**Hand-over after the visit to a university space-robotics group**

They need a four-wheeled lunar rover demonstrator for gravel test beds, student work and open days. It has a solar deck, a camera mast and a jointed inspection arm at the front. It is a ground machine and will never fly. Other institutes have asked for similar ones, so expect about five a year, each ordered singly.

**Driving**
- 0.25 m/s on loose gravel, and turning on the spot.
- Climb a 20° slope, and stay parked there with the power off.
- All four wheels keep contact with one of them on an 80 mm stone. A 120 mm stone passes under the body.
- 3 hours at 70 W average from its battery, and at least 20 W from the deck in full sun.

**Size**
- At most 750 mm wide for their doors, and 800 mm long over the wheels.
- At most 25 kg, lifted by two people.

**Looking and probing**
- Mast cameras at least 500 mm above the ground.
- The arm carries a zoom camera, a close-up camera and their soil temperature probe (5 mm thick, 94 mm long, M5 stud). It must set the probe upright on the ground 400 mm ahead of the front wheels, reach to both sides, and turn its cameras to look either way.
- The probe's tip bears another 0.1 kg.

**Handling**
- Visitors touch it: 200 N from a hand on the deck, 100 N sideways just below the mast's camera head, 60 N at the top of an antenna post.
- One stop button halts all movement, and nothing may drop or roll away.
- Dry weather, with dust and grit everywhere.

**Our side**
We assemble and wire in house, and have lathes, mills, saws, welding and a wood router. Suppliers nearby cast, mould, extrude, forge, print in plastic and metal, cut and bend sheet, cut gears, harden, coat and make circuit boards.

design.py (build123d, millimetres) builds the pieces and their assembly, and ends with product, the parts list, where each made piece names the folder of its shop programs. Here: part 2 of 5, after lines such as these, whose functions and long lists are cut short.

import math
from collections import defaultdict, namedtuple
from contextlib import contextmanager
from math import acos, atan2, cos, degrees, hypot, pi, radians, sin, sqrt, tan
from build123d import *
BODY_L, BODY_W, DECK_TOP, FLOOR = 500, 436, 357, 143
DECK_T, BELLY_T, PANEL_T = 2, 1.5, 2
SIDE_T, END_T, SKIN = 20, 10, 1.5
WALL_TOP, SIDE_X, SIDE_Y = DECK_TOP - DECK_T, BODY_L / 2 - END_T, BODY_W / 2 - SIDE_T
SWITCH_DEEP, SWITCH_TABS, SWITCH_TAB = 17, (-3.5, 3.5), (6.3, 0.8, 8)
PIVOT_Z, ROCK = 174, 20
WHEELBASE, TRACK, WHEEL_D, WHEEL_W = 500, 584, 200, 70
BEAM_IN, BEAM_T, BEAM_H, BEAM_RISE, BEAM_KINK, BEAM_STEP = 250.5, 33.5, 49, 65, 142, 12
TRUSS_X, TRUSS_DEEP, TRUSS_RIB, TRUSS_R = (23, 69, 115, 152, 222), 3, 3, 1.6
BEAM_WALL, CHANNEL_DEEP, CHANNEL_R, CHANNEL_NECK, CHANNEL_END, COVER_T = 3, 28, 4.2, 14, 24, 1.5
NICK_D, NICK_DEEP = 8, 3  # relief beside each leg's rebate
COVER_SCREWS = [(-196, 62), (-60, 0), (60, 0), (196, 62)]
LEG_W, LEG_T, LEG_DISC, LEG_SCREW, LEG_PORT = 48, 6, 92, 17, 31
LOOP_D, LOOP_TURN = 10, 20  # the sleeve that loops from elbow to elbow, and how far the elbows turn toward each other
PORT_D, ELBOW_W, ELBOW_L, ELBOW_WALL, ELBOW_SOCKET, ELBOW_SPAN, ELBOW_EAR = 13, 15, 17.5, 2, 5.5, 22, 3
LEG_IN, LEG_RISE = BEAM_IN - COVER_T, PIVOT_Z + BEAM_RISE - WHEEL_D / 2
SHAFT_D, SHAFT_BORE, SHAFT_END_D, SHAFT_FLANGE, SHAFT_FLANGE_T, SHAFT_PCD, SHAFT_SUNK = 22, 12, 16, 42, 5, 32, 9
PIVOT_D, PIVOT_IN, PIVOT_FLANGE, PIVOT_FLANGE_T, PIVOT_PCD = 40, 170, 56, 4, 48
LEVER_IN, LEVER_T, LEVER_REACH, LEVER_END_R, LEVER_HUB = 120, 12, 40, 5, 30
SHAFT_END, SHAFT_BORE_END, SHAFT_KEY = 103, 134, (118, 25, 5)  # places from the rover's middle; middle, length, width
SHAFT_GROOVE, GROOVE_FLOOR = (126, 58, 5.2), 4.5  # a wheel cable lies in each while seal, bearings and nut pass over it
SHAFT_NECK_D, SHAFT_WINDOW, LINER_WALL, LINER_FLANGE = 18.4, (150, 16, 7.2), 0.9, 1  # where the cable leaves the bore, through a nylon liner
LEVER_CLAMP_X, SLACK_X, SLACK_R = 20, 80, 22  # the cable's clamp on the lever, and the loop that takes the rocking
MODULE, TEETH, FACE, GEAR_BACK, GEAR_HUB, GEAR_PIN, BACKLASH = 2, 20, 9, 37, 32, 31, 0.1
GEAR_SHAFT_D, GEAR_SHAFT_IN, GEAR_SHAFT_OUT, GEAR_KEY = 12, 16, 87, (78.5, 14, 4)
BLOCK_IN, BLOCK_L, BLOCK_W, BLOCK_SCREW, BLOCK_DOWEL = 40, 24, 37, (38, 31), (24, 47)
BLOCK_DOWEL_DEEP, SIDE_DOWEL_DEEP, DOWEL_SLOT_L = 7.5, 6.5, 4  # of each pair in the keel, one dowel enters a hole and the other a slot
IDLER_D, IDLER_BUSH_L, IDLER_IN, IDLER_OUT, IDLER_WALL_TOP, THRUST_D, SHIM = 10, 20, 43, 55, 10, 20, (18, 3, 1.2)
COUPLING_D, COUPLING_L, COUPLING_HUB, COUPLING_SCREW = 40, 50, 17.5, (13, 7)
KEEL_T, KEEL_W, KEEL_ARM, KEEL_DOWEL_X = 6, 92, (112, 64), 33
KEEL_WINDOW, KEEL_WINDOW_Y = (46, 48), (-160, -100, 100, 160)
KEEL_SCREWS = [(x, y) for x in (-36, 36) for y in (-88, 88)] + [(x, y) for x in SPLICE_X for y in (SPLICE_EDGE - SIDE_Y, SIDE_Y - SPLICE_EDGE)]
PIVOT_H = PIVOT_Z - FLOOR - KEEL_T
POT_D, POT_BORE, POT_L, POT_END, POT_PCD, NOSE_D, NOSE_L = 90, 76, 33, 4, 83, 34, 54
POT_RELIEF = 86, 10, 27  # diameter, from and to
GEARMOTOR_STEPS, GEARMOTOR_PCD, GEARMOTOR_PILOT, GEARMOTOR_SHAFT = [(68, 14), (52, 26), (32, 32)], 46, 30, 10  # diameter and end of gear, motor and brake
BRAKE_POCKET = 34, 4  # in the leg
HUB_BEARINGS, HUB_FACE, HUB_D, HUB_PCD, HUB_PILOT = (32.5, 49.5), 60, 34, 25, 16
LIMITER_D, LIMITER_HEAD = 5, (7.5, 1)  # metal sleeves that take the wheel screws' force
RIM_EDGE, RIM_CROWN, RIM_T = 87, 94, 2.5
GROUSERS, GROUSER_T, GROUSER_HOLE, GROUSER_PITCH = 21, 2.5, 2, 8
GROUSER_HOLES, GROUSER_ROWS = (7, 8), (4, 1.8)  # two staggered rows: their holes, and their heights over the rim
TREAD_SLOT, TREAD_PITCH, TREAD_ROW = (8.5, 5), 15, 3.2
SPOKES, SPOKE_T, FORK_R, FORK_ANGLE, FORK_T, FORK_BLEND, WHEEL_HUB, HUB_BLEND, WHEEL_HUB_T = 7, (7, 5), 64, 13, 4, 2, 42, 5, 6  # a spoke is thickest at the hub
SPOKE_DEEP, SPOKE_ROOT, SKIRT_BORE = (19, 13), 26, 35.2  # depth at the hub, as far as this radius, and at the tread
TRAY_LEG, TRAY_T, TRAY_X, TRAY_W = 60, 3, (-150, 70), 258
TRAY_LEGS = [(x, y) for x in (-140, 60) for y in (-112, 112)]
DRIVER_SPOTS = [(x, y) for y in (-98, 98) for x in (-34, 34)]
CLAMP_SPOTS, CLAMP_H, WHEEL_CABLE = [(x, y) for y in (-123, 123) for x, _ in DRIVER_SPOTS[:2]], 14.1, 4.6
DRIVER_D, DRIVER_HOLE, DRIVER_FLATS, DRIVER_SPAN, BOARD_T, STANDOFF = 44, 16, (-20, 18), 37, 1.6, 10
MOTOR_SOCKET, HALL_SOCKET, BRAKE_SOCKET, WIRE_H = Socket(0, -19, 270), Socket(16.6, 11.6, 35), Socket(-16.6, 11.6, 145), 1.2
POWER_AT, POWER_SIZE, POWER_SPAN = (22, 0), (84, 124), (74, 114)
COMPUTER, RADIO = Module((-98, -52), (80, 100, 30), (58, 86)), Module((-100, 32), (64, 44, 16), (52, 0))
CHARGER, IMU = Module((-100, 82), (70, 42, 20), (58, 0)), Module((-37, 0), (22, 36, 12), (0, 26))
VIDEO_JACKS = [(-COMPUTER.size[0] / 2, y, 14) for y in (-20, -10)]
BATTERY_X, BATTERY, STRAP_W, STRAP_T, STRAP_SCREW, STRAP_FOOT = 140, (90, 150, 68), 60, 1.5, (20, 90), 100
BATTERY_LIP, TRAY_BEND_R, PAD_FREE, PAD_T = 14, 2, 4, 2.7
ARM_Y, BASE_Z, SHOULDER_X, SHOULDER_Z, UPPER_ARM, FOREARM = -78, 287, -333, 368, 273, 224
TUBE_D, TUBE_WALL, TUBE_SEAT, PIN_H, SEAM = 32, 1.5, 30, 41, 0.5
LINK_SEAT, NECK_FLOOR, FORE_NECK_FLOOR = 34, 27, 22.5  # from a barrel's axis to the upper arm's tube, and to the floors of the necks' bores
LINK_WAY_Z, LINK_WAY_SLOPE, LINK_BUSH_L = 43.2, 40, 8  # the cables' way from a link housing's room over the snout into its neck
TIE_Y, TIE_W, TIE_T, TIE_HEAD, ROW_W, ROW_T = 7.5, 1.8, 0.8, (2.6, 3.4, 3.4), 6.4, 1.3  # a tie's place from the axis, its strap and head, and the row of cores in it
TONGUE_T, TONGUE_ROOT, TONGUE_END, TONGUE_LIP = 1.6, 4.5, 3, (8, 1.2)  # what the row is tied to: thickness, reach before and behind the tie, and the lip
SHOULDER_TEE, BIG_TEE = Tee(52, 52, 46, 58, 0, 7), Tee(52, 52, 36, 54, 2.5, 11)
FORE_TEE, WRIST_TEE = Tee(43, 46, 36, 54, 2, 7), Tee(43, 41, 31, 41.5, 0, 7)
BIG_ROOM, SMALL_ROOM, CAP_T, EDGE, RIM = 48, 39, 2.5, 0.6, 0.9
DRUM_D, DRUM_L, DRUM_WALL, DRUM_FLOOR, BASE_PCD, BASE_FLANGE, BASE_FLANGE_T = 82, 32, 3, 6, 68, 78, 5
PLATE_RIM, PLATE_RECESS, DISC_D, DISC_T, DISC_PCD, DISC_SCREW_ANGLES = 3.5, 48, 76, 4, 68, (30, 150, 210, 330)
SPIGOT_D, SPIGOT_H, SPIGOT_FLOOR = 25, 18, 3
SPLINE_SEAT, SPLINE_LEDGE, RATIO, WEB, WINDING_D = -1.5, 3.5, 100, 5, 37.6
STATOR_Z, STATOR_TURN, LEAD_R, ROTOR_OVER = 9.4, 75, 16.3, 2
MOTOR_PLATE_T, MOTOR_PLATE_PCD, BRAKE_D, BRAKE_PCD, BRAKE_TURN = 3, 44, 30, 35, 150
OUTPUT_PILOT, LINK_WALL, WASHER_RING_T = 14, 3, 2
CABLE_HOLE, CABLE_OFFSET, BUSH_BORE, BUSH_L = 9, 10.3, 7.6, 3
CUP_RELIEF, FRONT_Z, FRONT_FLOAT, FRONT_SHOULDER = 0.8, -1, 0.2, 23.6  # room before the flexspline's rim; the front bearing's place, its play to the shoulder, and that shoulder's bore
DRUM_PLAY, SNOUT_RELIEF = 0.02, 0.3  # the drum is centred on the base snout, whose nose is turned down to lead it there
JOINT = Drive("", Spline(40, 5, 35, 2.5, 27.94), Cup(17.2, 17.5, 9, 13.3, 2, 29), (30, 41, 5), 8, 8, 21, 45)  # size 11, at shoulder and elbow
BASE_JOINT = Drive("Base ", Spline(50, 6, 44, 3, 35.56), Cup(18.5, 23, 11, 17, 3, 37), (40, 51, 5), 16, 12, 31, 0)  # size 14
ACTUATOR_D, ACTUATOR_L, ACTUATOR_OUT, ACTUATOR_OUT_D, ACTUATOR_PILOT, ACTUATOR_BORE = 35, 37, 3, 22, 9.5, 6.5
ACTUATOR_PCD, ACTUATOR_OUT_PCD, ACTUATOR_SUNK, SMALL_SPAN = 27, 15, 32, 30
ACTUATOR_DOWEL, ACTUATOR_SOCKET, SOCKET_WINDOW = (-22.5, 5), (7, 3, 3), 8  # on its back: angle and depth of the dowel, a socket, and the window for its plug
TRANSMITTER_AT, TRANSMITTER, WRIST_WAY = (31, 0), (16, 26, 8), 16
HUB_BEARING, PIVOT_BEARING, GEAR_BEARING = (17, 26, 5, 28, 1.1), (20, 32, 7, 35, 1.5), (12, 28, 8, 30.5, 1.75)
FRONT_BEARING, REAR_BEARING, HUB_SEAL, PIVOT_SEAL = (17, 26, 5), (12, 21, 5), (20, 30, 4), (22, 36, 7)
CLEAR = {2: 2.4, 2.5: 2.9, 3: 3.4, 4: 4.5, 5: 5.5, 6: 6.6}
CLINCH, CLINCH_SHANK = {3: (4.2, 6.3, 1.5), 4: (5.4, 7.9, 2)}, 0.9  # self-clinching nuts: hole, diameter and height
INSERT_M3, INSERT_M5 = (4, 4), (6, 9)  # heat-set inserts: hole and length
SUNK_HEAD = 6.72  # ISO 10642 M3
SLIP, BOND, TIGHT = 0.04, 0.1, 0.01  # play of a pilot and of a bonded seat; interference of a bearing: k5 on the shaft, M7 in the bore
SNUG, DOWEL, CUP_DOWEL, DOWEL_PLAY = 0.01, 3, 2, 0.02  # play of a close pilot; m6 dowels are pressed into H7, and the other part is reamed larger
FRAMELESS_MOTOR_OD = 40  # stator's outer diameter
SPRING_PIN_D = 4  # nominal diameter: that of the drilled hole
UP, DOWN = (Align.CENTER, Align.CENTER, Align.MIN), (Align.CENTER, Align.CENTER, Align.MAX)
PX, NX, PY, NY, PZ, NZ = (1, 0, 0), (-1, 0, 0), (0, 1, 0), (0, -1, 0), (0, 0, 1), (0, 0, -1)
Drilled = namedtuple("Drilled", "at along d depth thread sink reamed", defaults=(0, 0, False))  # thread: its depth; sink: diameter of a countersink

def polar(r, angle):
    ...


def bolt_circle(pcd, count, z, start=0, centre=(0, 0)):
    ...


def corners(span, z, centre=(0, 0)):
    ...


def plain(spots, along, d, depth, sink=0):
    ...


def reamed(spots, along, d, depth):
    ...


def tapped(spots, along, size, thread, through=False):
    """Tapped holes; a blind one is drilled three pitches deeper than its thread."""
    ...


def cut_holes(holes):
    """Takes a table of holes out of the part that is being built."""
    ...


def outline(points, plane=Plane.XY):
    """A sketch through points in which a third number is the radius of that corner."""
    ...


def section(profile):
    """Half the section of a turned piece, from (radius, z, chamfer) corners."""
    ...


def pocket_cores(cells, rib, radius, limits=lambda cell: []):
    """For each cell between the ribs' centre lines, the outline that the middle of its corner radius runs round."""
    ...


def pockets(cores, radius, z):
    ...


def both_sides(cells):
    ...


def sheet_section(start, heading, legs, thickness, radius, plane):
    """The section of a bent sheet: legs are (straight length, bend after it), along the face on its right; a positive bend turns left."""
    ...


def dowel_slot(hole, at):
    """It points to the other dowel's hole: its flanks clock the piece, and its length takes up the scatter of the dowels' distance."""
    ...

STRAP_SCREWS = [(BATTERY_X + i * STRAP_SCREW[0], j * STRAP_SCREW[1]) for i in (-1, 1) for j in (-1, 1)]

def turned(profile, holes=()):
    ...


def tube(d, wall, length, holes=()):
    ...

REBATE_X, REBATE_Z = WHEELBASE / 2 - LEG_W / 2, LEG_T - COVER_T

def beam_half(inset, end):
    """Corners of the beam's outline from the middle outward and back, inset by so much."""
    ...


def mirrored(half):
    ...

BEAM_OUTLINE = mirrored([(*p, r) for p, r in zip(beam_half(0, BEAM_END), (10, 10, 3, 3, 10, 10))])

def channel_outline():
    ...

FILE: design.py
def truss_cores():
    a, b, c, d, e, f = beam_half(BEAM_WALL - TRUSS_RIB / 2, TRUSS_X[4])
    low, high, (x0, x1, x2, x3, x4) = a[1], f[1], TRUSS_X
    foot, knee, crown, peak = (x3, low + x3 - a[0]), (f[0] - 4, high), (x3, b[1]), (e[0] - 4, e[1] - 4)
    cells = [cell for p, q in ((x0, x1), (x1, x2)) for cell in ([(p, low), (q, low), (p, high)], [(q, low), (q, high), (p, high)])]
    cells += [[(x0, low), (x0, high), (0, 0)], [(x2, low), a, foot, knee, (x2, high)], [foot, crown, (f[0] + b[1] - high, b[1]), f, knee], [foot, b, crown],
              [(f[0] + b[1] - high, b[1]), c, peak], [c, d, e, peak]]
    return pocket_cores(both_sides(cells) + [[(-x0, y), (x0, y), (0, 0)] for y in (low, high)], TRUSS_RIB, TRUSS_R)


POST_D, NICKS = 9, [(side * (REBATE_X - NICK_D / 2 + 0.5), BEAM_RISE + BEAM_H / 2 + NICK_D / 2 - NICK_DEEP, 0) for side in (-1, 1)]
BEAM_HOLES = tapped(bolt_circle(SHAFT_PCD, 4, SHAFT_SUNK, 45), PZ, 4, 9) + tapped([(*p, 0) for p in COVER_SCREWS], PZ, 3, 6)
BEAM_HOLES += tapped([p for x in (-WHEELBASE / 2, WHEELBASE / 2) for p in corners((2 * LEG_SCREW, 2 * LEG_SCREW), REBATE_Z, (x, BEAM_RISE))], PZ, 4, 9)


def make_beam():
    with BuildPart() as beam:
        extrude(outline(BEAM_OUTLINE), BEAM_T, dir=PZ)
        extrude(pockets(truss_cores(), TRUSS_R, BEAM_T - TRUSS_DEEP), TRUSS_DEEP, dir=PZ, mode=Mode.SUBTRACT)
        with BuildSketch():
            add(outline(channel_outline()))
            with Locations(COVER_SCREWS):
                Circle(POST_D / 2, mode=Mode.SUBTRACT)
        extrude(amount=CHANNEL_DEEP, mode=Mode.SUBTRACT)
        with Locations([(x * (REBATE_X + LEG_W), BEAM_RISE) for x in (-1, 1)]):
            Box(2 * LEG_W, 2 * BEAM_H, REBATE_Z, align=UP, mode=Mode.SUBTRACT)
        cut_holes(plain([(0, 0, 0)], PZ, SHAFT_FLANGE, SHAFT_SUNK, SHAFT_FLANGE + 1) + plain(NICKS, PZ, NICK_D, REBATE_Z) + BEAM_HOLES)
    return beam.part


def make_beam_cover():
    with BuildPart() as cover:
        extrude(outline(mirrored([(*p, r) for p, r in zip(beam_half(0, REBATE_X - 0.5), (10, 10, 2, 2, 10, 10))])), COVER_T, dir=PZ)
        cut_holes(plain([(0, 0, 0)], PZ, SHAFT_D + 1, COVER_T) + plain([(*p, 0) for p in COVER_SCREWS], PZ, CLEAR[3], COVER_T) + plain(NICKS, PZ, NICK_D, COVER_T))
    return cover.part


LEG_TOP_SCREWS, LEG_PORTS = corners((2 * LEG_SCREW, 2 * LEG_SCREW), 0, (0, LEG_RISE)), [(0, LEG_RISE, 0), (0, LEG_PORT, 0)]
LEG_HOLES = plain(LEG_TOP_SCREWS, PZ, CLEAR[4], LEG_T) + plain(bolt_circle(POT_PCD, 6, 0), PZ, CLEAR[3], LEG_T) + plain(LEG_PORTS, PZ, PORT_D, LEG_T)
LEG_HOLES += tapped([p for port in LEG_PORTS for p in corners((0, ELBOW_SPAN), 0, port)], PZ, 2.5, LEG_T, True)


def leg_outline():
    with BuildSketch() as sketch:
        Circle(LEG_DISC / 2)
        Rectangle(LEG_W - 0.2, LEG_RISE + BEAM_H / 2, align=(Align.CENTER, Align.MIN))
        fillet(sketch.vertices().filter_by_position(Axis.Y, LEG_DISC / 4, LEG_DISC / 2), 12)
        fillet(sketch.vertices().group_by(Axis.Y)[-1], 3)
    return sketch.sketch


def make_leg():
    with BuildPart() as leg:
        extrude(leg_outline(), LEG_T)
        cut_holes(LEG_HOLES + plain([(0, 0, LEG_T)], NZ, *BRAKE_POCKET))
    return leg.part


def cable_elbow(hand):
    """A hood over a port of the leg, open toward it. The sleeve leaves along x, and its ears lie along the leg."""
    r, floor = ELBOW_W / 2, ELBOW_L - ELBOW_SOCKET

    def hood(half, end):
        with BuildPart(mode=Mode.PRIVATE) as body:
            extrude(outline([(-half, 0), (end, 0), (end, r + half), (-half, r + half, r + half - 2)], Plane.XZ), half, both=True)
            fillet([edge for edge in body.edges() if abs(edge.center().Y) > half - 0.1 and edge.center().Z > 0.1 and edge.center().X < end - 0.1], half - 2.5)
        return body.part

    with BuildPart() as elbow:
        add(hood(r, ELBOW_L))
        with BuildSketch():
            SlotCenterToCenter(ELBOW_SPAN, 7, rotation=90 + hand * LOOP_TURN)
        extrude(amount=ELBOW_EAR)
        add(hood(r - ELBOW_WALL, floor), mode=Mode.SUBTRACT)
        cut_holes(plain([(ELBOW_L, 0, r)], NX, LOOP_D + 0.3, ELBOW_SOCKET) + plain(bolt_circle(ELBOW_SPAN, 2, 0, 90 + hand * LOOP_TURN), PZ, CLEAR[2.5], ELBOW_EAR))
    return elbow.part


def make_left_cable_elbow():
    return cable_elbow(1)


def make_right_cable_elbow():
    return cable_elbow(-1)


PIVOT_OUT = BODY_W / 2 + PIVOT_FLANGE_T
PIVOT_SEAT = PIVOT_OUT - PIVOT_SEAL[2] - 2  # outer face of the outer bearing
PIVOT_NUT, SHAFT_FACE, LEVER_OUT = PIVOT_IN - PIVOT_BEARING[4], BEAM_IN + SHAFT_SUNK, LEVER_IN + LEVER_T
PIVOT_HOUSING = [((PIVOT_BEARING[1] - TIGHT) / 2, PIVOT_IN, 0.3), ((PIVOT_D - SLIP) / 2, PIVOT_IN, 0.8), ((PIVOT_D - SLIP) / 2, BODY_W / 2), (PIVOT_FLANGE / 2, BODY_W / 2), (PIVOT_FLANGE / 2, PIVOT_OUT, 0.5),
                 (PIVOT_SEAL[1] / 2, PIVOT_OUT, 0.5), (PIVOT_SEAL[1] / 2, PIVOT_SEAT - PIVOT_BEARING[4]), ((PIVOT_BEARING[1] - TIGHT) / 2, PIVOT_SEAT - PIVOT_BEARING[4], 0.3)]
PIVOT_HOUSING_HOLES = plain(bolt_circle(PIVOT_PCD, 6, PIVOT_OUT), NZ, CLEAR[3], PIVOT_FLANGE_T)
SHAFT_THREAD = PIVOT_NUT - 9, PIVOT_NUT + 1  # M20 x 1
PIVOT_JOURNAL = (PIVOT_BEARING[0] - 0.01) / 2  # g6: the lock nut sets the bearings, and the rocker slides out
PIVOT_SHAFT = [(0, SHAFT_END), (SHAFT_END_D / 2 - 0.01, SHAFT_END, 0.5), (SHAFT_END_D / 2 - 0.01, LEVER_OUT), (SHAFT_NECK_D / 2, LEVER_OUT), (SHAFT_NECK_D / 2, SHAFT_THREAD[0]),
               (PIVOT_JOURNAL, SHAFT_THREAD[0], 0.5), (PIVOT_JOURNAL, PIVOT_SEAT), (SHAFT_D / 2, PIVOT_SEAT, 0.3), (SHAFT_D / 2, SHAFT_FACE - SHAFT_FLANGE_T), ((SHAFT_FLANGE - SLIP) / 2, SHAFT_FACE - SHAFT_FLANGE_T), ((SHAFT_FLANGE - SLIP) / 2, SHAFT_FACE, 0.5),
               (SHAFT_BORE / 2, SHAFT_FACE, 1), (SHAFT_BORE / 2, SHAFT_BORE_END), (0, SHAFT_BORE_END)]
PIVOT_SHAFT_HOLES = plain(bolt_circle(SHAFT_PCD, 4, SHAFT_FACE, 45), NZ, CLEAR[4], SHAFT_FLANGE_T)
KEY_DEEP = {4: 2.5, 5: 3}  # DIN 6885
SHAFT_KEY_SEAT, GEAR_KEY_SEAT = ((middle, length, width - 0.03) for middle, length, width in (SHAFT_KEY, GEAR_KEY))  # P9


def slot_on_top(slot, floor, side=PY):
    """A slot along z, open toward that side: middle, length, width."""
    with BuildSketch(Plane((0, 0, slot[0]), x_dir=PZ, z_dir=side).offset(floor)) as sketch:
        SlotOverall(*slot[1:])
    return sketch.sketch


def make_pivot_housing():
    return turned(PIVOT_HOUSING, PIVOT_HOUSING_HOLES)


def make_pivot_shaft():
    with BuildPart() as shaft:
        revolve(section(PIVOT_SHAFT), Axis.Z)
        extrude(slot_on_top(SHAFT_KEY_SEAT, SHAFT_END_D / 2 - KEY_DEEP[5]), 5, mode=Mode.SUBTRACT)
        for side in (PX, NX):
            for slot in (SHAFT_GROOVE, SHAFT_WINDOW):
                extrude(slot_on_top(slot, GROOVE_FLOOR, side), 10, mode=Mode.SUBTRACT)
        cut_holes(PIVOT_SHAFT_HOLES)
    return shaft.part


def make_window_liner():
    """Keeps a wheel cable off the steel where it leaves the pivot shaft, on whose neck its flange lies"""
    def window(grown):
        return slot_on_top((SHAFT_WINDOW[0], *[size + 2 * grown for size in SHAFT_WINDOW[1:]]), 0, PX)

    inner, neck = SHAFT_BORE / 2 - 0.2, SHAFT_NECK_D / 2
    with BuildPart() as liner:
        extrude(window(LINER_FLANGE), SHAFT_D)
        Cylinder(neck, SHAFT_FACE, align=UP, mode=Mode.SUBTRACT)
        extrude(window(-BOND / 2), SHAFT_D)
        revolve(section([(inner, 0), (neck + LINER_FLANGE, 0), (neck + LINER_FLANGE, SHAFT_FACE), (inner, SHAFT_FACE)]), Axis.Z, mode=Mode.INTERSECT)
        extrude(window(-BOND / 2 - LINER_WALL), SHAFT_D, mode=Mode.SUBTRACT)
        fillet([edge for face in liner.faces() for wire in face.inner_wires() for edge in wire.edges() if hypot(*tuple(edge @ 0.5)[:2]) > neck + 0.1], 0.6)
    return liner.part


LEVER_DROP = (PIVOT_H - LEVER_END_R - LEVER_REACH * sin(radians(ROCK))) / cos(radians(ROCK))  # so that an end meets the keel at full swing
LEVER_KEYWAY = SHAFT_END_D / 2 + 2.3
LEVER_TAPPED = tapped([(x, 0, LEVER_T) for x in (-LEVER_CLAMP_X, LEVER_CLAMP_X)], NZ, 3, 6)


def lever_outline():
    with BuildSketch() as sketch:
        Circle(LEVER_HUB / 2)
        for side in (-1, 1):
            way = degrees(atan2(-LEVER_DROP, side * LEVER_REACH))
            lean = degrees(acos((LEVER_HUB / 2 - 3 - LEVER_END_R) / hypot(LEVER_REACH, LEVER_DROP)))
            end = Vector(side * LEVER_REACH, -LEVER_DROP)
            Polygon(polar(LEVER_HUB / 2 - 3, way - lean), end + Vector(polar(LEVER_END_R, way - lean)), end + Vector(polar(LEVER_END_R, way + lean)), polar(LEVER_HUB / 2 - 3, way + lean), align=None)
            with Locations(end):
                Circle(LEVER_END_R)
        fillet([v for v in sketch.vertices() if abs(hypot(v.X, v.Y) - LEVER_HUB / 2) < 1e-3], 8)
    return sketch.sketch


def make_stop_lever():
    with BuildPart() as lever:
        extrude(lever_outline(), LEVER_T, dir=PZ)
        cut_holes(plain([(0, 0, LEVER_T)], NZ, SHAFT_END_D, LEVER_T, SHAFT_END_D + 1) + LEVER_TAPPED)
        Box(SHAFT_KEY[2], LEVER_KEYWAY, LEVER_T, align=(Align.CENTER, Align.MIN, Align.MIN), mode=Mode.SUBTRACT)
    return lever.part


# ================================================================ Differential: z outward from its middle

BLOCK_OUT, BLOCK_TOP = BLOCK_IN + BLOCK_L, BLOCK_W / 2
BLOCK_SCREWS = corners([2 * v for v in BLOCK_SCREW], IDLER_WALL_TOP)
BLOCK_DOWELS = [(side * BLOCK_DOWEL[0], side * BLOCK_DOWEL[1], -PIVOT_H) for side in (-1, 1)]
BLOCK_HOLES, BLOCK_DOWEL_HOLE = plain(BLOCK_SCREWS, NZ, CLEAR[4], IDLER_WALL_TOP + PIVOT_H), reamed(BLOCK_DOWELS[:1], PZ, DOWEL + DOWEL_PLAY, BLOCK_DOWEL_DEEP)
KEEL_L = 2 * SIDE_Y - 1
KEEL_HOLES = tapped([(*p[:2], KEEL_T) for p in KEEL_SCREWS + BLOCK_SCREWS], NZ, 4, KEEL_T, True) + reamed([(*p[:2], KEEL_T) for p in BLOCK_DOWELS], NZ, DOWEL, KEEL_T)
KEEL_END_HOLES = [hole for side in (PY, NY) for hole in reamed([(x, -side[1] * KEEL_L / 2, KEEL_T / 2) for x in (-KEEL_DOWEL_X, KEEL_DOWEL_X)], side, DOWEL, 7.5)]


def make_keel():
    with BuildPart() as keel:
        with BuildSketch() as plan:
            Rectangle(KEEL_W, KEEL_L)
            Rectangle(*KEEL_ARM)
            fillet(plan.vertices(), 5)
            Circle(24, mode=Mode.SUBTRACT)
            with Locations([(0, y) for y in KEEL_WINDOW_Y]):
                RectangleRounded(*KEEL_WINDOW, 12, mode=Mode.SUBTRACT)
        extrude(amount=KEEL_T)
        cut_holes(KEEL_HOLES + KEEL_END_HOLES)
    return keel.part


def octagon(x, y, x_flat, y_flat, radius):
    """Half its length and width, and half the length of the sides that lie along x and along y."""
    return outline([(*p, radius) for p in mirrored([(x_flat, -y), (x, -y_flat), (x, y_flat), (x_flat, y)])])


def block_outlines():
    return octagon(IDLER_OUT, BLOCK_OUT, BLOCK_W / 2 + 2, 15, 3), octagon(IDLER_IN, BLOCK_IN, 24, 19, 6.2)


def make_gear_block():
    """A frame round the four gears, with their seats bored in line. Origin where their axes meet, z up."""
    outside, window = block_outlines()
    with BuildPart() as block:
        extrude(outside, BLOCK_TOP, dir=PZ)
        extrude(outside, PIVOT_H, dir=NZ)
        extrude(window, PIVOT_H, both=True, mode=Mode.SUBTRACT)
        with Locations([(side * (BLOCK_W + IDLER_OUT) / 2, 0, IDLER_WALL_TOP) for side in (-1, 1)]):
            Box(IDLER_OUT, 2 * BLOCK_OUT, BLOCK_TOP, align=UP, mode=Mode.SUBTRACT)
        for side in (-1, 1):
            for face, inward in ((BLOCK_OUT, -side), (BLOCK_IN, side)):
                cut_holes(plain([(0, side * face, 0)], (0, inward, 0), GEAR_BEARING[1] - TIGHT, BLOCK_L, GEAR_BEARING[1] + 0.6))
        cut_holes(plain([(-IDLER_OUT, 0, 0)], PX, IDLER_D, 2 * IDLER_OUT, IDLER_D + 1) + BLOCK_HOLES + BLOCK_DOWEL_HOLE)
        extrude(dowel_slot(*BLOCK_DOWELS), BLOCK_DOWEL_DEEP, mode=Mode.SUBTRACT)
    return block.part


GEAR_COLLAR, IDLER_JOURNAL = BLOCK_OUT + GEAR_BEARING[4], (IDLER_D - 0.03) / 2
GEAR_SEAT, GEAR_SEAT_IN = (GEAR_BEARING[0] + TIGHT) / 2, GEAR_COLLAR - GEAR_BEARING[2]  # k5, under the outer bearing
GEAR_JOURNAL = (GEAR_BEARING[0] - SNUG) / 2  # g6: the shaft only rocks, and slides through the inner bearing and the gear
SIDE_GEAR_SHAFT = [(0, GEAR_SHAFT_IN), (GEAR_JOURNAL, GEAR_SHAFT_IN, 0.5), (GEAR_JOURNAL, GEAR_SEAT_IN - 1), (GEAR_SEAT, GEAR_SEAT_IN), (GEAR_SEAT, GEAR_COLLAR),
                   (7.5, GEAR_COLLAR), (7.5, GEAR_COLLAR + 3), (GEAR_SHAFT_D / 2, GEAR_COLLAR + 3), (GEAR_SHAFT_D / 2, GEAR_SHAFT_OUT, 0.5), (0, GEAR_SHAFT_OUT)]
GEAR_SHAFT_HOLES = plain([(0, GEAR_SHAFT_D / 2, GEAR_PIN)], NY, SPRING_PIN_D, GEAR_SHAFT_D)
THRUST_RING = [(IDLER_D / 2 + 0.1, GEAR_BACK + 0.05), (THRUST_D / 2, GEAR_BACK + 0.05, 0.4), (THRUST_D / 2, IDLER_IN, 0.4), (IDLER_D / 2 + 0.1, IDLER_IN)]


def idler_shaft_profile(r=IDLER_JOURNAL):
    """With a head, and a groove for DIN 471."""
    return [(0, -IDLER_OUT - 2), (7, -IDLER_OUT - 2, 0.5), (7, -IDLER_OUT), (r, -IDLER_OUT), (r, IDLER_OUT), (4.8, IDLER_OUT), (4.8, IDLER_OUT + 1.1), (r, IDLER_OUT + 1.1), (r, IDLER_OUT + 3.5, 0.5), (0, IDLER_OUT + 3.5)]


def make_idler_shaft():
    return turned(idler_shaft_profile())


def make_thrust_ring():
    """Goes in behind an idler once it is in mesh, and is faced to set the backlash."""
    return turned(THRUST_RING)


def make_side_gear_shaft():
    with BuildPart() as shaft:
        revolve(section(SIDE_GEAR_SHAFT), Axis.Z)
        extrude(slot_on_top(GEAR_KEY_SEAT, GEAR_SHAFT_D / 2 - KEY_DEEP[4]), 5, mode=Mode.SUBTRACT)
        cut_holes(GEAR_SHAFT_HOLES)
    return shaft.part


def make_mitre_gear():
    """Straight bevel teeth that run toward the origin."""
    r = MODULE * TEETH / 2
    cone, pressure = r * sqrt(2), radians(20)
    toe, root = 1 - FACE / cone, 1.25 * MODULE / sqrt(2)
    flank = []
    for height in (-1.4 * MODULE, -0.8 * MODULE, 0.1 * MODULE, MODULE):
        angle = acos(min(cone * cos(pressure) / (cone + height), 1))
        half = (pi * MODULE - BACKLASH) / 4 / cone + tan(pressure) - pressure - tan(angle) + angle
        flank.append(((cone + height) * cos(half) - cone, (cone + height) * sin(half)))
    with BuildPart(mode=Mode.PRIVATE) as tooth:
        for size in (1, toe):
            with BuildSketch(Plane((r * size, 0, r * size), x_dir=(1, 0, -1), z_dir=(1, 0, 1))):
                with BuildLine():
                    sides = [[(x * size, side * y * size) for x, y in flank] for side in (1, -1)]
                    for side in sides:
                        Line(*side[:2])
                        ThreePointArc(*side[1:])
                    Line(sides[0][0], sides[1][0])
                    Line(sides[0][-1], sides[1][-1])
                make_face()
        loft(ruled=True)
    with BuildPart() as gear:
        heel, nose = (r - root + 0.3, r + root + 0.3), ((r - root) * (toe - 0.01), (r + root) * (toe - 0.01))
        revolve(section([(GEAR_SHAFT_D / 2, nose[1]), nose, heel, (GEAR_HUB / 2, heel[1] + heel[0] - GEAR_HUB / 2), (GEAR_HUB / 2, GEAR_BACK, 0.5), (GEAR_SHAFT_D / 2, GEAR_BACK)]), Axis.Z)
        with PolarLocations(0, TEETH):
            add(tooth.part)
        cut_holes(plain([(0, GEAR_HUB / 2, GEAR_PIN)], NY, SPRING_PIN_D, GEAR_HUB))
    return gear.part


COUPLING_SCREWS = [(side * COUPLING_SCREW[0], COUPLING_SCREW[1], COUPLING_HUB / 2) for side in (-1, 1)]
COUPLING_TAPPED = tapped([(x, 0, z) for x, _, z in COUPLING_SCREWS], NY, 5, 10, True)


def make_coupling():
    """A jaw coupling with keyed clamp hubs; the small one is a half shell."""
    with BuildPart() as coupling:
        r, a, b = COUPLING_D / 2, COUPLING_HUB, COUPLING_L - COUPLING_HUB
        revolve(section([(GEAR_SHAFT_D / 2, 0), (r, 0, 0.5), (r, a), (r - 1, a), (r - 1, b), (r, b), (r, COUPLING_L, 0.5), (SHAFT_END_D / 2, COUPLING_L), (SHAFT_END_D / 2, b), (9, b), (9, a), (GEAR_SHAFT_D / 2, a)]), Axis.Z)
        Box(COUPLING_D, r, a, align=(Align.CENTER, Align.MIN, Align.MIN), mode=Mode.SUBTRACT)
        with Locations((0, 0, b)):
            Box(SHAFT_KEY[2], LEVER_KEYWAY, a, align=(Align.CENTER, Align.MIN, Align.MIN), mode=Mode.SUBTRACT)
        cut_holes(plain([(COUPLING_SCREW[0], r, b + a / 2)], NY, 8, 14) + COUPLING_TAPPED)
    return coupling.part


def make_coupling_shell():
    r, length = COUPLING_D / 2, COUPLING_HUB - 0.2
    with BuildPart() as shell:
        revolve(section([(GEAR_SHAFT_D / 2, 0), (r, 0, 0.5), (r, length), (GEAR_SHAFT_D / 2, length)]), Axis.Z)
        split(bisect_by=Plane.ZX.offset(0.4))
        Box(GEAR_KEY[2], GEAR_SHAFT_D / 2 + 1.8, length, align=(Align.CENTER, Align.MIN, Align.MIN), mode=Mode.SUBTRACT)
        cut_holes(plain(COUPLING_SCREWS, PY, 9, r) + plain(COUPLING_SCREWS, NY, CLEAR[5], r))
    return shell.part


# ================================================================ Wheel drives: z outward from the leg

POT_FLOOR, HUB_IN = POT_L - POT_END, HUB_BEARINGS[0] - 2.2
DRIVE_HOUSING = [(POT_BORE / 2, 0, 0.5), (POT_D / 2, 0, 0.5), (POT_D / 2, POT_L, 1.5), (NOSE_D / 2, POT_L), (NOSE_D / 2, NOSE_L, 0.5), (HUB_SEAL[1] / 2, NOSE_L, 0.4), (HUB_SEAL[1] / 2, HUB_BEARINGS[1] - HUB_BEARING[4]),
                 ((HUB_BEARING[1] - TIGHT) / 2, HUB_BEARINGS[1] - HUB_BEARING[4], 0.3), ((HUB_BEARING[1] - TIGHT) / 2, HUB_BEARINGS[0] + HUB_BEARING[4], 0.3), (GEARMOTOR_PILOT / 2, HUB_BEARINGS[0] + HUB_BEARING[4]), (GEARMOTOR_PILOT / 2, POT_FLOOR, 0.3), (POT_BORE / 2, POT_FLOOR),
                 (POT_BORE / 2, POT_RELIEF[2]), (POT_RELIEF[0] / 2, POT_RELIEF[2]), (POT_RELIEF[0] / 2, POT_RELIEF[1]), (POT_BORE / 2, POT_RELIEF[1])]
DRIVE_HOUSING_HOLES = tapped(bolt_circle(POT_PCD, 6, 0), PZ, 3, 7.5) + plain(bolt_circle(GEARMOTOR_PCD, 4, POT_L, 45), NZ, CLEAR[3], POT_END)
HUB_KEYED, HUB_RELIEF, HUB_GROOVE, HUB_JOURNAL = 20, 13.5, 16.2, (HUB_BEARING[0] + TIGHT) / 2
WHEEL_HUB_PROFILE = [(GEARMOTOR_SHAFT / 2, HUB_IN, 0.3), (HUB_JOURNAL, HUB_IN, 0.4), (HUB_JOURNAL, HUB_BEARINGS[0] - 1.1), (HUB_GROOVE / 2, HUB_BEARINGS[0] - 1.1), (HUB_GROOVE / 2, HUB_BEARINGS[0]), (HUB_JOURNAL, HUB_BEARINGS[0]),
                     (HUB_JOURNAL, HUB_BEARINGS[1]), (HUB_SEAL[0] / 2, HUB_BEARINGS[1], 0.3), (HUB_SEAL[0] / 2, NOSE_L + 1), (HUB_D / 2, NOSE_L + 1), (HUB_D / 2, HUB_FACE, 0.4), (HUB_PILOT / 2, HUB_FACE), (HUB_PILOT / 2, HUB_FACE + 2, 0.4),
                     (HUB_RELIEF / 2, HUB_FACE + 2), (HUB_RELIEF / 2, HUB_IN + HUB_KEYED), (GEARMOTOR_SHAFT / 2, HUB_IN + HUB_KEYED)]
WHEEL_HUB_HOLES = tapped(bolt_circle(HUB_PCD, 6, HUB_FACE), NZ, 3, HUB_FACE - NOSE_L - 1, True)
HUB_KEYWAY = 3, GEARMOTOR_SHAFT / 2 + 1.4  # DIN 6885
GEARMOTOR_TAPPED = tapped(bolt_circle(GEARMOTOR_PCD, 4, 0, 45), NZ, 3, 6, True)
WHEEL_MID = TRACK / 2 - LEG_IN - LEG_T


def make_drive_housing():
    return turned(DRIVE_HOUSING, DRIVE_HOUSING_HOLES)


def make_wheel_hub():
    with BuildPart() as hub:
        revolve(section(WHEEL_HUB_PROFILE), Axis.Z)
        cut_holes(WHEEL_HUB_HOLES)
        Box(*HUB_KEYWAY, HUB_FACE, align=(Align.CENTER, Align.MIN, Align.MIN), mode=Mode.SUBTRACT)
    return hub.part


def make_gearmotor():
    """Gear, motor and spring brake behind each other; the socket lies on the gear's back."""
    steps = [p for (d, end), start in zip(GEARMOTOR_STEPS, [0] + [s[1] for s in GEARMOTOR_STEPS]) for p in ((d / 2, -start), (d / 2, -end, 0.5))]
    bore = GEARMOTOR_SHAFT / 2 + 0.05
    with BuildPart() as motor:
        revolve(section([(0, -8), (12.1, -8), (12.1, -4.8), (bore, -4.8), (bore, 1), (GEARMOTOR_PILOT / 2, 1, 0.3), (GEARMOTOR_PILOT / 2, 0), *steps, (0, -GEARMOTOR_STEPS[-1][1])]), Axis.Z)
        with Locations((0, LEG_PORT - 1, -GEARMOTOR_STEPS[0][1])):
            Box(10, 6, 5, align=DOWN)
        cut_holes(GEARMOTOR_TAPPED)
    return motor.part


def make_gearmotor_shaft():
    with BuildPart() as shaft:
        revolve(section([(0, -7.9), (12, -7.9), (12, -4.9), (GEARMOTOR_SHAFT / 2 - 0.01, -4.9), (GEARMOTOR_SHAFT / 2 - 0.01, 21, 0.4), (0, 21)]), Axis.Z)
        extrude(slot_on_top((11.5, 16, HUB_KEYWAY[0]), GEARMOTOR_SHAFT / 2 - 1.8), HUB_KEYWAY[0])
    return shaft.part


def crown(edge, middle, inner_edge, inner_middle, plane=Plane.XZ):
    """A band across the wheel between two arcs."""
    with BuildSketch(plane) as sketch:
        with BuildLine():
            for a, b in ((edge, middle), (inner_edge, inner_middle)):
                ThreePointArc((a, -WHEEL_W / 2), (b, 0), (a, WHEEL_W / 2))
            for z in (-WHEEL_W / 2, WHEEL_W / 2):
                Line((edge, z), (inner_edge, z))
        make_face()
    return sketch.sketch


def spoke_star():
    """The hub and the forked spokes, which taper outward and run into each other with blends."""
    hub, (root, tip) = WHEEL_HUB / 2, SPOKE_T
    with BuildSketch() as star:
        Circle(hub)
        with PolarLocations(0, SPOKES, 180 / GROUSERS - 90):
            Polygon((hub - 2, -root / 2), (FORK_R, -tip / 2), (FORK_R, tip / 2), (hub - 2, root / 2), align=None)
            for end in (polar(RIM_CROWN + FORK_T, side * FORK_ANGLE) for side in (-1, 1)):
                SlotCenterPoint((Vector(FORK_R, 0) + Vector(end)) / 2, end, FORK_T)
        fillet([v for v in star.vertices() if abs(hypot(v.X, v.Y) - hub) < 1e-3], HUB_BLEND)
        fillet([v for v in star.vertices() if FORK_R + 1 < hypot(v.X, v.Y) < RIM_EDGE], FORK_BLEND)
    return star.sketch

def make_wheel():
    seat, high, sag = HUB_FACE - WHEEL_MID, WHEEL_D / 2 - RIM_CROWN, (RIM_CROWN - RIM_EDGE) / (WHEEL_W / 2) ** 2
    face = seat + WHEEL_HUB_T
    with BuildPart(mode=Mode.PRIVATE) as grouser:
        extrude(crown(RIM_EDGE + high, WHEEL_D / 2, RIM_EDGE - 1, RIM_CROWN - 1), GROUSER_T / 2, both=True)
        fillet(grouser.edges().filter_by(Axis.Y).group_by(Axis.X)[-1], high)
        for count, rise in zip(GROUSER_HOLES, GROUSER_ROWS):
            across = [(k - (count - 1) / 2) * GROUSER_PITCH for k in range(count)]
            cut_holes(plain([(RIM_CROWN + rise - sag * z * z, GROUSER_T, z) for z in across], NY, GROUSER_HOLE, 2 * GROUSER_T))
    with BuildPart(mode=Mode.PRIVATE) as slots:
        for row in (-TREAD_ROW, TREAD_ROW):
            with BuildSketch(Plane((0, 0, 0), x_dir=PZ, z_dir=polar(1, 180 / GROUSERS + row)).offset(RIM_EDGE - 2 * RIM_T)):
                with GridLocations(TREAD_PITCH, 0, 4, 1):
                    SlotOverall(*TREAD_SLOT)
            extrude(amount=WHEEL_D / 2 - RIM_EDGE + RIM_T)
    with BuildPart(mode=Mode.PRIVATE) as spokes:
        extrude(spoke_star(), face)
        back = [(r, face - deep) for r, deep in ((0, SPOKE_DEEP[0]), (SPOKE_ROOT, SPOKE_DEEP[0]), (WHEEL_D / 2, SPOKE_DEEP[1]))]
        revolve(section(back + [(WHEEL_D / 2, face), (0, face)]), Axis.Z, mode=Mode.INTERSECT)
        revolve(crown(RIM_EDGE - 1, RIM_CROWN - 1, 1, 2), Axis.Z, mode=Mode.INTERSECT)
    with BuildPart() as wheel:
        revolve(crown(RIM_EDGE, RIM_CROWN, RIM_EDGE - RIM_T, RIM_CROWN - RIM_T), Axis.Z)
        with PolarLocations(0, GROUSERS, -90):
            add(slots.part, mode=Mode.SUBTRACT)
            add(grouser.part)
        add(spokes.part)
        Cylinder(HUB_PILOT / 2, face, align=UP)
        revolve(outline([(0, 0), (SKIRT_BORE / 2, 0), (SKIRT_BORE / 2, seat, 1), (0, seat)], Plane.XZ), Axis.Z, mode=Mode.SUBTRACT)
        cut_holes(plain([(0, 0, seat)], PZ, HUB_PILOT + 0.3, 2.5) + plain([(0, 0, face)], NZ, 7, 2)
                  + plain(bolt_circle(HUB_PCD, 6, seat), PZ, LIMITER_D + 0.2, WHEEL_HUB_T) + plain(bolt_circle(HUB_PCD, 6, face), NZ, LIMITER_HEAD[0] + 0.3, LIMITER_HEAD[1]))
    return wheel.part


def make_limiter():
    r, (head, high) = LIMITER_D / 2, LIMITER_HEAD
    return turned([(CLEAR[3] / 2, 0), (head / 2, 0), (head / 2, -high), (r, -high), (r, -WHEEL_HUB_T, 0.2), (CLEAR[3] / 2, -WHEEL_HUB_T)])


# ================================================================ Electrics

def module_screws(module, z):
    return corners(module.span, z, module.at)


TRAY_TAPPED = tapped([p for at in DRIVER_SPOTS for p in corners((DRIVER_SPAN, 0), TRAY_T, at)], NZ, 2, TRAY_T, True) + tapped(corners(POWER_SPAN, TRAY_T, POWER_AT) + [(*p, TRAY_T) for p in CLAMP_SPOTS], NZ, 3, TRAY_T, True)


def make_tray():
    with BuildPart() as tray:
        with BuildSketch():
            with Locations((sum(TRAY_X) / 2, 0)):
                RectangleRounded(TRAY_X[1] - TRAY_X[0], TRAY_W, 6)
            with Locations(POWER_AT):
                RectangleRounded(POWER_SPAN[0] - 16, POWER_SPAN[1] - 16, 8, mode=Mode.SUBTRACT)
            for module in (COMPUTER, RADIO, CHARGER):
                with Locations(module.at):
                    RectangleRounded(module.span[0] - 14, module.size[1] - 14, 8, mode=Mode.SUBTRACT)
        extrude(amount=TRAY_T)
        cut_holes(TRAY_TAPPED + plain([(*p, 0) for p in TRAY_LEGS], PZ, CLEAR[4], TRAY_T) + plain([p for m in (COMPUTER, RADIO, CHARGER, IMU) for p in module_screws(m, 0)], PZ, CLEAR[3], TRAY_T))
    return tray.part


def module_tapped(module):
    return tapped(corners(module.span, 0), PZ, 3, 6, True)


def make_module(module):
    """A cased unit with a row of sockets on top and a finned lid."""
    length, width, height = module.size
    with BuildPart() as unit:
        Box(*module.size, align=UP)
        fillet(unit.edges().filter_by(Axis.Z), 3)
        with BuildSketch(Plane.XY.offset(height)):
            with Locations((length / 2 - 7, 0)):
                with GridLocations(0, 12, 1, int(width // 14)):
                    Rectangle(7, 9)
        extrude(amount=-4, mode=Mode.SUBTRACT)
        with BuildSketch(Plane.XY.offset(height)):
            with Locations((-7, 0)):
                with GridLocations(0, 6, 1, int(width // 7)):
                    Rectangle(length - 20, 3)
        extrude(amount=-height / 5, mode=Mode.SUBTRACT)
        cut_holes(module_tapped(module) + plain(VIDEO_JACKS * (module is COMPUTER), PX, 4, 2))
    return unit.part


def make_driver_board():
    with BuildPart() as board:
        with BuildSketch():
            Circle(DRIVER_D / 2)
            with Locations((0, sum(DRIVER_FLATS) / 2)):
                Rectangle(DRIVER_D + 1, DRIVER_FLATS[1] - DRIVER_FLATS[0], mode=Mode.INTERSECT)
            Circle(DRIVER_HOLE / 2, mode=Mode.SUBTRACT)
            with GridLocations(DRIVER_SPAN, 0, 2, 1):
                Circle(1.1, mode=Mode.SUBTRACT)
        extrude(amount=BOARD_T)
    return board.part


def make_power_board():
    with BuildPart() as board:
        with BuildSketch():
            Rectangle(*POWER_SIZE)
            with GridLocations(*POWER_SPAN, 2, 2):
                Circle(1.6, mode=Mode.SUBTRACT)
        extrude(amount=BOARD_T)
    return board.part


def make_cable_clamp():
    with BuildPart() as clamp:
        with BuildSketch(Plane.XZ):
            Rectangle(7, CLAMP_H, align=(Align.CENTER, Align.MIN))
            with Locations((0, CLAMP_H)):
                Circle(WHEEL_CABLE / 2 + 1.5)
                Circle(WHEEL_CABLE / 2, mode=Mode.SUBTRACT)
        extrude(amount=2, both=True)
        Cylinder(1.5, 4, align=DOWN)
    return clamp.part


def make_grommet():
    r, bore = CABLE_HOLE / 2, BUSH_BORE / 2 - 0.2
    return turned([(bore, -1.6), (r + 1, -1.6, 0.3), (r + 1, -0.6), (r, -0.6), (r, 2), (r + 1.3, 2), (r + 1.3, 3.2, 0.4), (bore, 3.2)])


def make_battery():
    with BuildPart() as pack:
        Box(*BATTERY, align=UP)
        fillet(pack.edges(), 4)
        with Locations((-BATTERY[0] / 2, 30, BATTERY[2] - 20), (-BATTERY[0] / 2, -30, BATTERY[2] - 20)):
            Box(12, 16, 9)  # load and charge sockets
    return pack.part


def make_pad():
    with BuildPart() as pad:
        Box(STRAP_W - 4, BATTERY[1] - 20, PAD_FREE, align=DOWN)
    return pad.part


BATTERY_TRAY_LEGS = [(BATTERY_LIP, 90), (BATTERY[0] + 1 - 2 * TRAY_BEND_R, 90), (BATTERY_LIP, 0)]
STRAP_SIDE = BATTERY[1] / 2 + 0.5
STRAP_LEGS = [(STRAP_FOOT - STRAP_SIDE - STRAP_T - TRAY_BEND_R, 90), (BATTERY[2] + PAD_T - STRAP_T - 2 * TRAY_BEND_R, -90), (2 * (STRAP_SIDE - TRAY_BEND_R), -90)]
STRAP_LEGS += [(STRAP_LEGS[1][0], 90), (STRAP_LEGS[0][0], 0)]
BATTERY_TRAY_HOLES, STRAP_HOLES = (plain([(x - BATTERY_X, y, 0) for x, y in STRAP_SCREWS], PZ, d, STRAP_T) for d in (CLEAR[4], CLINCH[4][0]))


def make_battery_tray():
    with BuildPart() as tray:
        extrude(sheet_section((-BATTERY[0] / 2 - 0.5 - STRAP_T, STRAP_T + TRAY_BEND_R + BATTERY_LIP), -90, BATTERY_TRAY_LEGS, STRAP_T, TRAY_BEND_R, Plane.XZ), STRAP_FOOT, both=True)
        cut_holes(BATTERY_TRAY_HOLES)
    return tray.part


def make_battery_strap():
    with BuildPart() as strap:
        extrude(sheet_section((-STRAP_FOOT, 0), 0, STRAP_LEGS, STRAP_T, TRAY_BEND_R, Plane.YZ), STRAP_W / 2, both=True)
        cut_holes(STRAP_HOLES)
    return strap.part


def make_main_switch():
    with BuildPart() as switch:
        revolve(section([(0, -SWITCH_DEEP), (10.5, -SWITCH_DEEP), (10.5, -8), (11.9, -PANEL_T), (11.45, -PANEL_T), (11.45, 0), (13, 0), (13, 2.2, 0.8), (9.6, 2.2), (9, 5), (0, 3.5)]), Axis.Z)
        with Locations([(0, y, -SWITCH_DEEP) for y in SWITCH_TABS]):
            Box(*SWITCH_TAB, align=DOWN)
    return switch.part


def make_charge_socket():
    return turned([(0, -10), (8, -10), (8, -2.5), (9.5, -2.5), (9.5, 0), (8, 0), (8, 11.5), (6.6, 11.5), (6.6, 3), (0, 3)])


# ================================================================ Arm housings: z from the seam toward the cap, the neck toward +y

def tee_body(tee):
    """A barrel and a neck that runs into it with a blend."""
    with BuildPart() as body:
        with Locations((0, 0, tee.length / 2)):
            Cylinder(tee.d / 2, tee.length + 30, rotation=(0, 0, -90))
        with BuildSketch(Plane.YZ.shift_origin((0, 0, tee.length / 2))):
            Polygon((0, 0), (tee.neck_h, 0), (tee.neck_h, tee.neck_d / 2), (0, tee.neck_d / 2 + tee.neck_h * tan(radians(tee.taper))), align=None)
        revolve(axis=Axis((0, 0, tee.length / 2), PY))
        fillet(body.edges().filter_by(GeomType.BSPLINE), tee.blend)
        r, reach = tee.d / 2 - EDGE, 2 * tee.neck_h
        revolve(section([(0, 0), (r, 0), (r + RIM, RIM), (reach, RIM), (reach, tee.length - RIM), (r + RIM, tee.length - RIM), (r, tee.length), (0, tee.length)]), Axis.Z, mode=Mode.INTERSECT)
    return body.part


def neck_holes(tee, socket, seat, below, end):
    """The socket in a neck, and the bore under it."""
    top = 0, tee.neck_h, tee.length / 2
    return plain([top], NY, socket, tee.neck_h - seat, socket + 0.8) + plain([top], NY, below, tee.neck_h - end)


def pin_hole(tee, socket, side, height=PIN_H):
    r = tee.neck_d / 2 + (tee.neck_h - height) * tan(radians(tee.taper)) + 0.3
    return tapped([(0, height, tee.length / 2 + side * r)], (0, 0, -side), 3, r - socket / 2 + 0.3, True)


RELIEF_Z, FRONT_COLLAR = SPLINE_SEAT + CUP_RELIEF, FRONT_Z + FRONT_BEARING[2]
FRONT_SEAT_D, FRONT_SEAT_Z = FRONT_BEARING[1] + 0.02, FRONT_COLLAR + FRONT_FLOAT  # H7: the outer ring slides to its place, and is bonded there


def motor_room(drive):
    """The inside of a motor housing. The recess for the circular spline, the relief before the flexspline and the front bearing's seat are bored together."""
    recess, relief, bearing, stator = (drive.spline.d + SNUG) / 2, drive.cup.room / 2, FRONT_SEAT_D / 2, (FRAMELESS_MOTOR_OD + 0.05) / 2
    return [(recess + 0.3, drive.rim_z), (recess, drive.rim_z + 0.3), (recess, SPLINE_SEAT), (relief, SPLINE_SEAT), (relief, RELIEF_Z), (bearing, RELIEF_Z, 0.3), (bearing, FRONT_SEAT_Z),
            (FRONT_SHOULDER / 2, FRONT_SEAT_Z), (FRONT_SHOULDER / 2, WEB), (WINDING_D / 2, WEB), (WINDING_D / 2, STATOR_Z), (stator, STATOR_Z),
            (stator, drive.plate_z, 0.4), (BIG_ROOM / 2, drive.plate_z), (BIG_ROOM / 2, drive.length - 0.3), (BIG_ROOM / 2 + 0.3, drive.length)]


def spline_holes(drive):
    return tapped(bolt_circle(drive.spline.pcd, 6, SPLINE_SEAT), PZ, drive.spline.screw, WEB - SPLINE_SEAT, drive is JOINT)


def plate_holes(drive):
    return tapped(bolt_circle(MOTOR_PLATE_PCD, 4, drive.plate_z, 45), NZ, 2, 4.5)


TUBE_SOCKET = TUBE_D + BOND


def neck_way(tee, floor, end):
    """The cables' way on from the floor of a neck's bore."""
    return plain([(0, floor, tee.length / 2 + CABLE_OFFSET)], NY, CABLE_HOLE, floor - end)


def motor_neck_holes(tee):
    return neck_holes(tee, TUBE_SOCKET, TUBE_SEAT, TUBE_D - 2, NECK_FLOOR) + neck_way(tee, NECK_FLOOR, BIG_ROOM / 2 - 2)


def motor_housing(tee):
    with BuildPart() as housing:
        add(tee_body(tee))
        revolve(section([(0, JOINT.rim_z), (JOINT.snout_d / 2, JOINT.rim_z, 0.3), (JOINT.snout_d / 2, 1), (0, 1)]), Axis.Z)
        revolve(section([(0, JOINT.rim_z), *motor_room(JOINT), (0, JOINT.length)]), Axis.Z, mode=Mode.SUBTRACT)
        cut_holes(spline_holes(JOINT) + plate_holes(JOINT) + motor_neck_holes(tee) + pin_hole(tee, TUBE_SOCKET, -1))
    return housing.part


def make_shoulder_housing():
    return motor_housing(SHOULDER_TEE)


def make_elbow_housing():
    return motor_housing(BIG_TEE)


def link_way(along):
    """y and z of a point on the sloping way, so far beyond the wall of the link housing's room."""
    y, z = polar(along, -LINK_WAY_SLOPE)
    return BIG_ROOM / 2 + y, LINK_WAY_Z + z


Bulkhead = namedtuple("Bulkhead", "tee bore deep room pilot pcd screw span neck pin")
LINK = Bulkhead(BIG_TEE, JOINT.bore, -JOINT.output_z - SEAM, BIG_ROOM, OUTPUT_PILOT, JOINT.output_pcd, 3, DRIVER_SPAN,
                neck_holes(BIG_TEE, TUBE_SOCKET, LINK_SEAT, TUBE_D - 2, NECK_FLOOR), pin_hole(BIG_TEE, TUBE_SOCKET, 1))
LINK_WAY = Drilled((0, *link_way(-CABLE_HOLE / 2)), (0, *polar(1, -LINK_WAY_SLOPE)), CABLE_HOLE, LINK_BUSH_L + CABLE_HOLE / 2 + 1.5)
FORE = Bulkhead(FORE_TEE, ACTUATOR_D + 0.1, ACTUATOR_SUNK, SMALL_ROOM, 14, ACTUATOR_PCD, 2.5, SMALL_SPAN,
                neck_holes(FORE_TEE, TUBE_SOCKET, TUBE_SEAT, TUBE_D - 2, FORE_NECK_FLOOR) + neck_way(FORE_TEE, FORE_NECK_FLOOR, ACTUATOR_PCD / 2), pin_hole(FORE_TEE, TUBE_SOCKET, 1))
FORE_DOWEL = polar(ACTUATOR_PCD / 2, ACTUATOR_DOWEL[0])
SPIGOT_PIN, SPIGOT_CLAMP = WRIST_TEE.neck_h - 10.5, WRIST_TEE.neck_h - 4.5  # one set screw pins the spigot, the other takes up its play
WRIST = Bulkhead(WRIST_TEE, ACTUATOR_D + 1, ACTUATOR_L + ACTUATOR_OUT - ACTUATOR_SUNK - SEAM, SMALL_ROOM, ACTUATOR_PILOT, ACTUATOR_OUT_PCD, 2.5, SMALL_SPAN,
                 neck_holes(WRIST_TEE, SPIGOT_D, WRIST_TEE.neck_h - SPIGOT_H, WRIST_WAY, 16), pin_hole(WRIST_TEE, SPIGOT_D, -1, SPIGOT_PIN) + pin_hole(WRIST_TEE, SPIGOT_D, -1, SPIGOT_CLAMP))


def output_screws(drive, z):
    return bolt_circle(drive.output_pcd, 4, z, drive.output_turn)


def output_dowels(drive, z):
    return bolt_circle(drive.output_pcd, 2, z, drive.output_turn - 45)


def bulkhead_holes(kind):
    """Holes in the wall that lies between a housing's two bores."""
    z = kind.deep + LINK_WALL
    holes = plain(bolt_circle(kind.pcd, 4, z, 45), NZ, CLEAR[kind.screw], LINK_WALL) + tapped(corners((kind.span, 0), z), NZ, 2, LINK_WALL, True)
    holes += reamed(output_dowels(JOINT, z) * (kind is LINK) + [(*FORE_DOWEL, z)] * (kind is FORE), NZ, DOWEL + DOWEL_PLAY, LINK_WALL)
    return holes + plain(corners((0, ACTUATOR_PCD), z) * (kind is FORE), NZ, SOCKET_WINDOW, LINK_WALL)


def bulkhead_housing(kind):
    with BuildPart() as housing:
        add(tee_body(kind.tee))
        cut_holes(plain([(0, 0, 0)], PZ, kind.bore, kind.deep, kind.bore + 0.8) + plain([(0, 0, kind.deep)], PZ, kind.pilot, LINK_WALL, kind.pilot + 0.6)
                  + plain([(0, 0, kind.tee.length)], NZ, kind.room, kind.tee.length - kind.deep - LINK_WALL, kind.room + 0.6))
        cut_holes(bulkhead_holes(kind) + kind.neck + kind.pin + [LINK_WAY] * (kind is LINK))
    return housing.part


def make_link_housing():
    return bulkhead_housing(LINK)


def make_forearm_housing():
    return bulkhead_housing(FORE)


def make_wrist_housing():
    return bulkhead_housing(WRIST)


def arm_tube(link, seat):
    """Its diameter, wall and length, and the holes for the two pins."""
    return TUBE_D, TUBE_WALL, link - 2 * seat, plain([(0, TUBE_D / 2, z - seat) for z in (PIN_H, link - PIN_H)], NY, 3.1, TUBE_WALL + 0.5)


UPPER_TUBE, FORE_TUBE = arm_tube(UPPER_ARM, LINK_SEAT), arm_tube(FOREARM, TUBE_SEAT)


def make_upper_arm_tube():
    return tube(*UPPER_TUBE)


def make_forearm_tube():
    return tube(*FORE_TUBE)


def cap_profile(room):
    return [(CLEAR[3] / 2, 0), (room / 2 - 0.1, 0, 0.3), (room / 2 - 0.1, CAP_T, 0.3), (SUNK_HEAD / 2 + 0.2, CAP_T), (CLEAR[3] / 2, CAP_T - 0.2 - (SUNK_HEAD - CLEAR[3]) / 2)]


def make_large_cap():
    return turned(cap_profile(BIG_ROOM))


def make_small_cap():
    return turned(cap_profile(SMALL_ROOM))


BRIDGE_W, BRIDGE_T = 7, 3.4
CREST = BOARD_T + 6  # height of the row of cores over a driver's underside
LINK_ROW, FORE_ROW, WRIST_ROW = JOINT.board_z + CREST, ACTUATOR_SUNK + LINK_WALL + 2.8, WRIST_TEE.length / 2  # and over the seam of the other housings


def tongue():
    """The row of cores runs along y through the origin, where it is tied up against this."""
    with BuildPart(mode=Mode.PRIVATE) as piece:
        with BuildSketch(Plane.XY.offset(ROW_T / 2)):
            with Locations((0, TONGUE_END)):
                Rectangle(ROW_W, TONGUE_ROOT + TONGUE_END, align=(Align.CENTER, Align.MAX))
                Rectangle(*TONGUE_LIP, align=(Align.CENTER, Align.MAX))
        extrude(amount=TONGUE_T)
        fillet(piece.edges().filter_by(Axis.X).group_by(Axis.Z)[0].sort_by(Axis.Y)[-1], 0.6)
    return piece.part


def make_cable_tie():
    """Drawn tight round a tongue and the row of cores, its tail cut flush."""
    with BuildPart() as tie:
        with BuildSketch(Plane.XZ):
            with Locations((0, TONGUE_T / 2)):
                RectangleRounded(ROW_W + 2 * TIE_T, ROW_T + TONGUE_T + 2 * TIE_T, TIE_T)
                Rectangle(ROW_W, ROW_T + TONGUE_T, mode=Mode.SUBTRACT)
        extrude(amount=TIE_W / 2, both=True)
        with Locations((ROW_W / 2, 0, TONGUE_T / 2)):
            Box(*TIE_HEAD, align=(Align.MIN, Align.CENTER, Align.CENTER))
    return tie.part


def tie_seats(row, turns=(0,)):
    """Under a bridge: toward the neck, or also away from it."""
    return [Rot(0, 0, turn) * Pos(0, TIE_Y, row) for turn in turns]


def bridge(span, height, seats):
    """Stands over the board or the wall, takes the cap's screw, and holds the cores on its tongues"""
    a = span / 2
    with BuildPart() as piece:
        half = [(a + 2.4, 0), (a + 2.4, BRIDGE_T), (a - 2.4, BRIDGE_T), (a - 2.4, height)]
        inner = [(a - 5, height - BRIDGE_T), (a - 5, 0)]
        extrude(outline(mirrored(half) + [(-x, z) for x, z in reversed(inner)] + inner, Plane.XZ), BRIDGE_W / 2, both=True)
        with Locations((0, 0, height)):
            Cylinder(4.2, INSERT_M3[1], align=DOWN)
        for seat in seats:
            with Locations(seat):
                add(tongue())
            with Locations(seat * Pos(0, -TONGUE_ROOT, ROW_T / 2)):  # hanger
                Box(ROW_W, TONGUE_ROOT - TIE_W, height - seat.position.Z - ROW_T / 2, align=(Align.CENTER, Align.MIN, Align.MIN))
        cut_holes(plain(corners((span, 0), 0), PZ, CLEAR[2], BRIDGE_T) + plain([(0, 0, height)], NZ, *INSERT_M3))
    return piece.part


MOTOR_TIES = tie_seats(CREST - BOARD_T)


def bulkhead_ties(kind):
    floor = kind.deep + LINK_WALL
    return tie_seats(FORE_ROW - floor, (0, 180)) if kind is FORE else tie_seats((LINK_ROW if kind is LINK else WRIST_ROW) - floor)


def bulkhead_bridge(kind):
    return bridge(kind.span, kind.tee.length - CAP_T - kind.deep - LINK_WALL, bulkhead_ties(kind))


def make_motor_bridge():
    return bridge(DRIVER_SPAN, JOINT.length - CAP_T - JOINT.board_z - BOARD_T, MOTOR_TIES)


def make_link_bridge():
    return bulkhead_bridge(LINK)


def make_forearm_bridge():
    return bulkhead_bridge(FORE)


def make_wrist_bridge():
    return bulkhead_bridge(WRIST)


# ================================================================ Arm base: z from the front wall's inner face into the body

DRUM_Z = -END_T - PANEL_T
PLATE_FACE = DRUM_Z - DRUM_L - SEAM - PLATE_RIM
GROMMET_Z, DRUM_BORE, PLATE_BACK = BASE_JOINT.board_z + BOARD_T + WIRE_H + 1, DRUM_D - 2 * DRUM_WALL, BASE_JOINT.output_z
BASE_HOUSING = [(BASE_JOINT.snout_d / 2, BASE_JOINT.rim_z, 0.3), (BASE_JOINT.snout_d / 2, 0), (BASE_FLANGE / 2, 0), (BASE_FLANGE / 2, BASE_FLANGE_T, 0.5), (BIG_TEE.d / 2, BASE_FLANGE_T),
                (BIG_TEE.d / 2, BASE_JOINT.length, EDGE), *motor_room(BASE_JOINT)[::-1]]
BASE_SCREWS = bolt_circle(BASE_PCD, 4, BASE_FLANGE_T, 45)
BASE_HOUSING_HOLES = spline_holes(BASE_JOINT) + plate_holes(BASE_JOINT) + plain(BASE_SCREWS, NZ, CLEAR[4], BASE_FLANGE_T) + plain([(0, BIG_TEE.d / 2, GROMMET_Z)], NY, CABLE_HOLE, 3)
DRUM_PILOT = BASE_JOINT.snout_d + DRUM_PLAY  # H7, bored in one chucking with the seal's bore
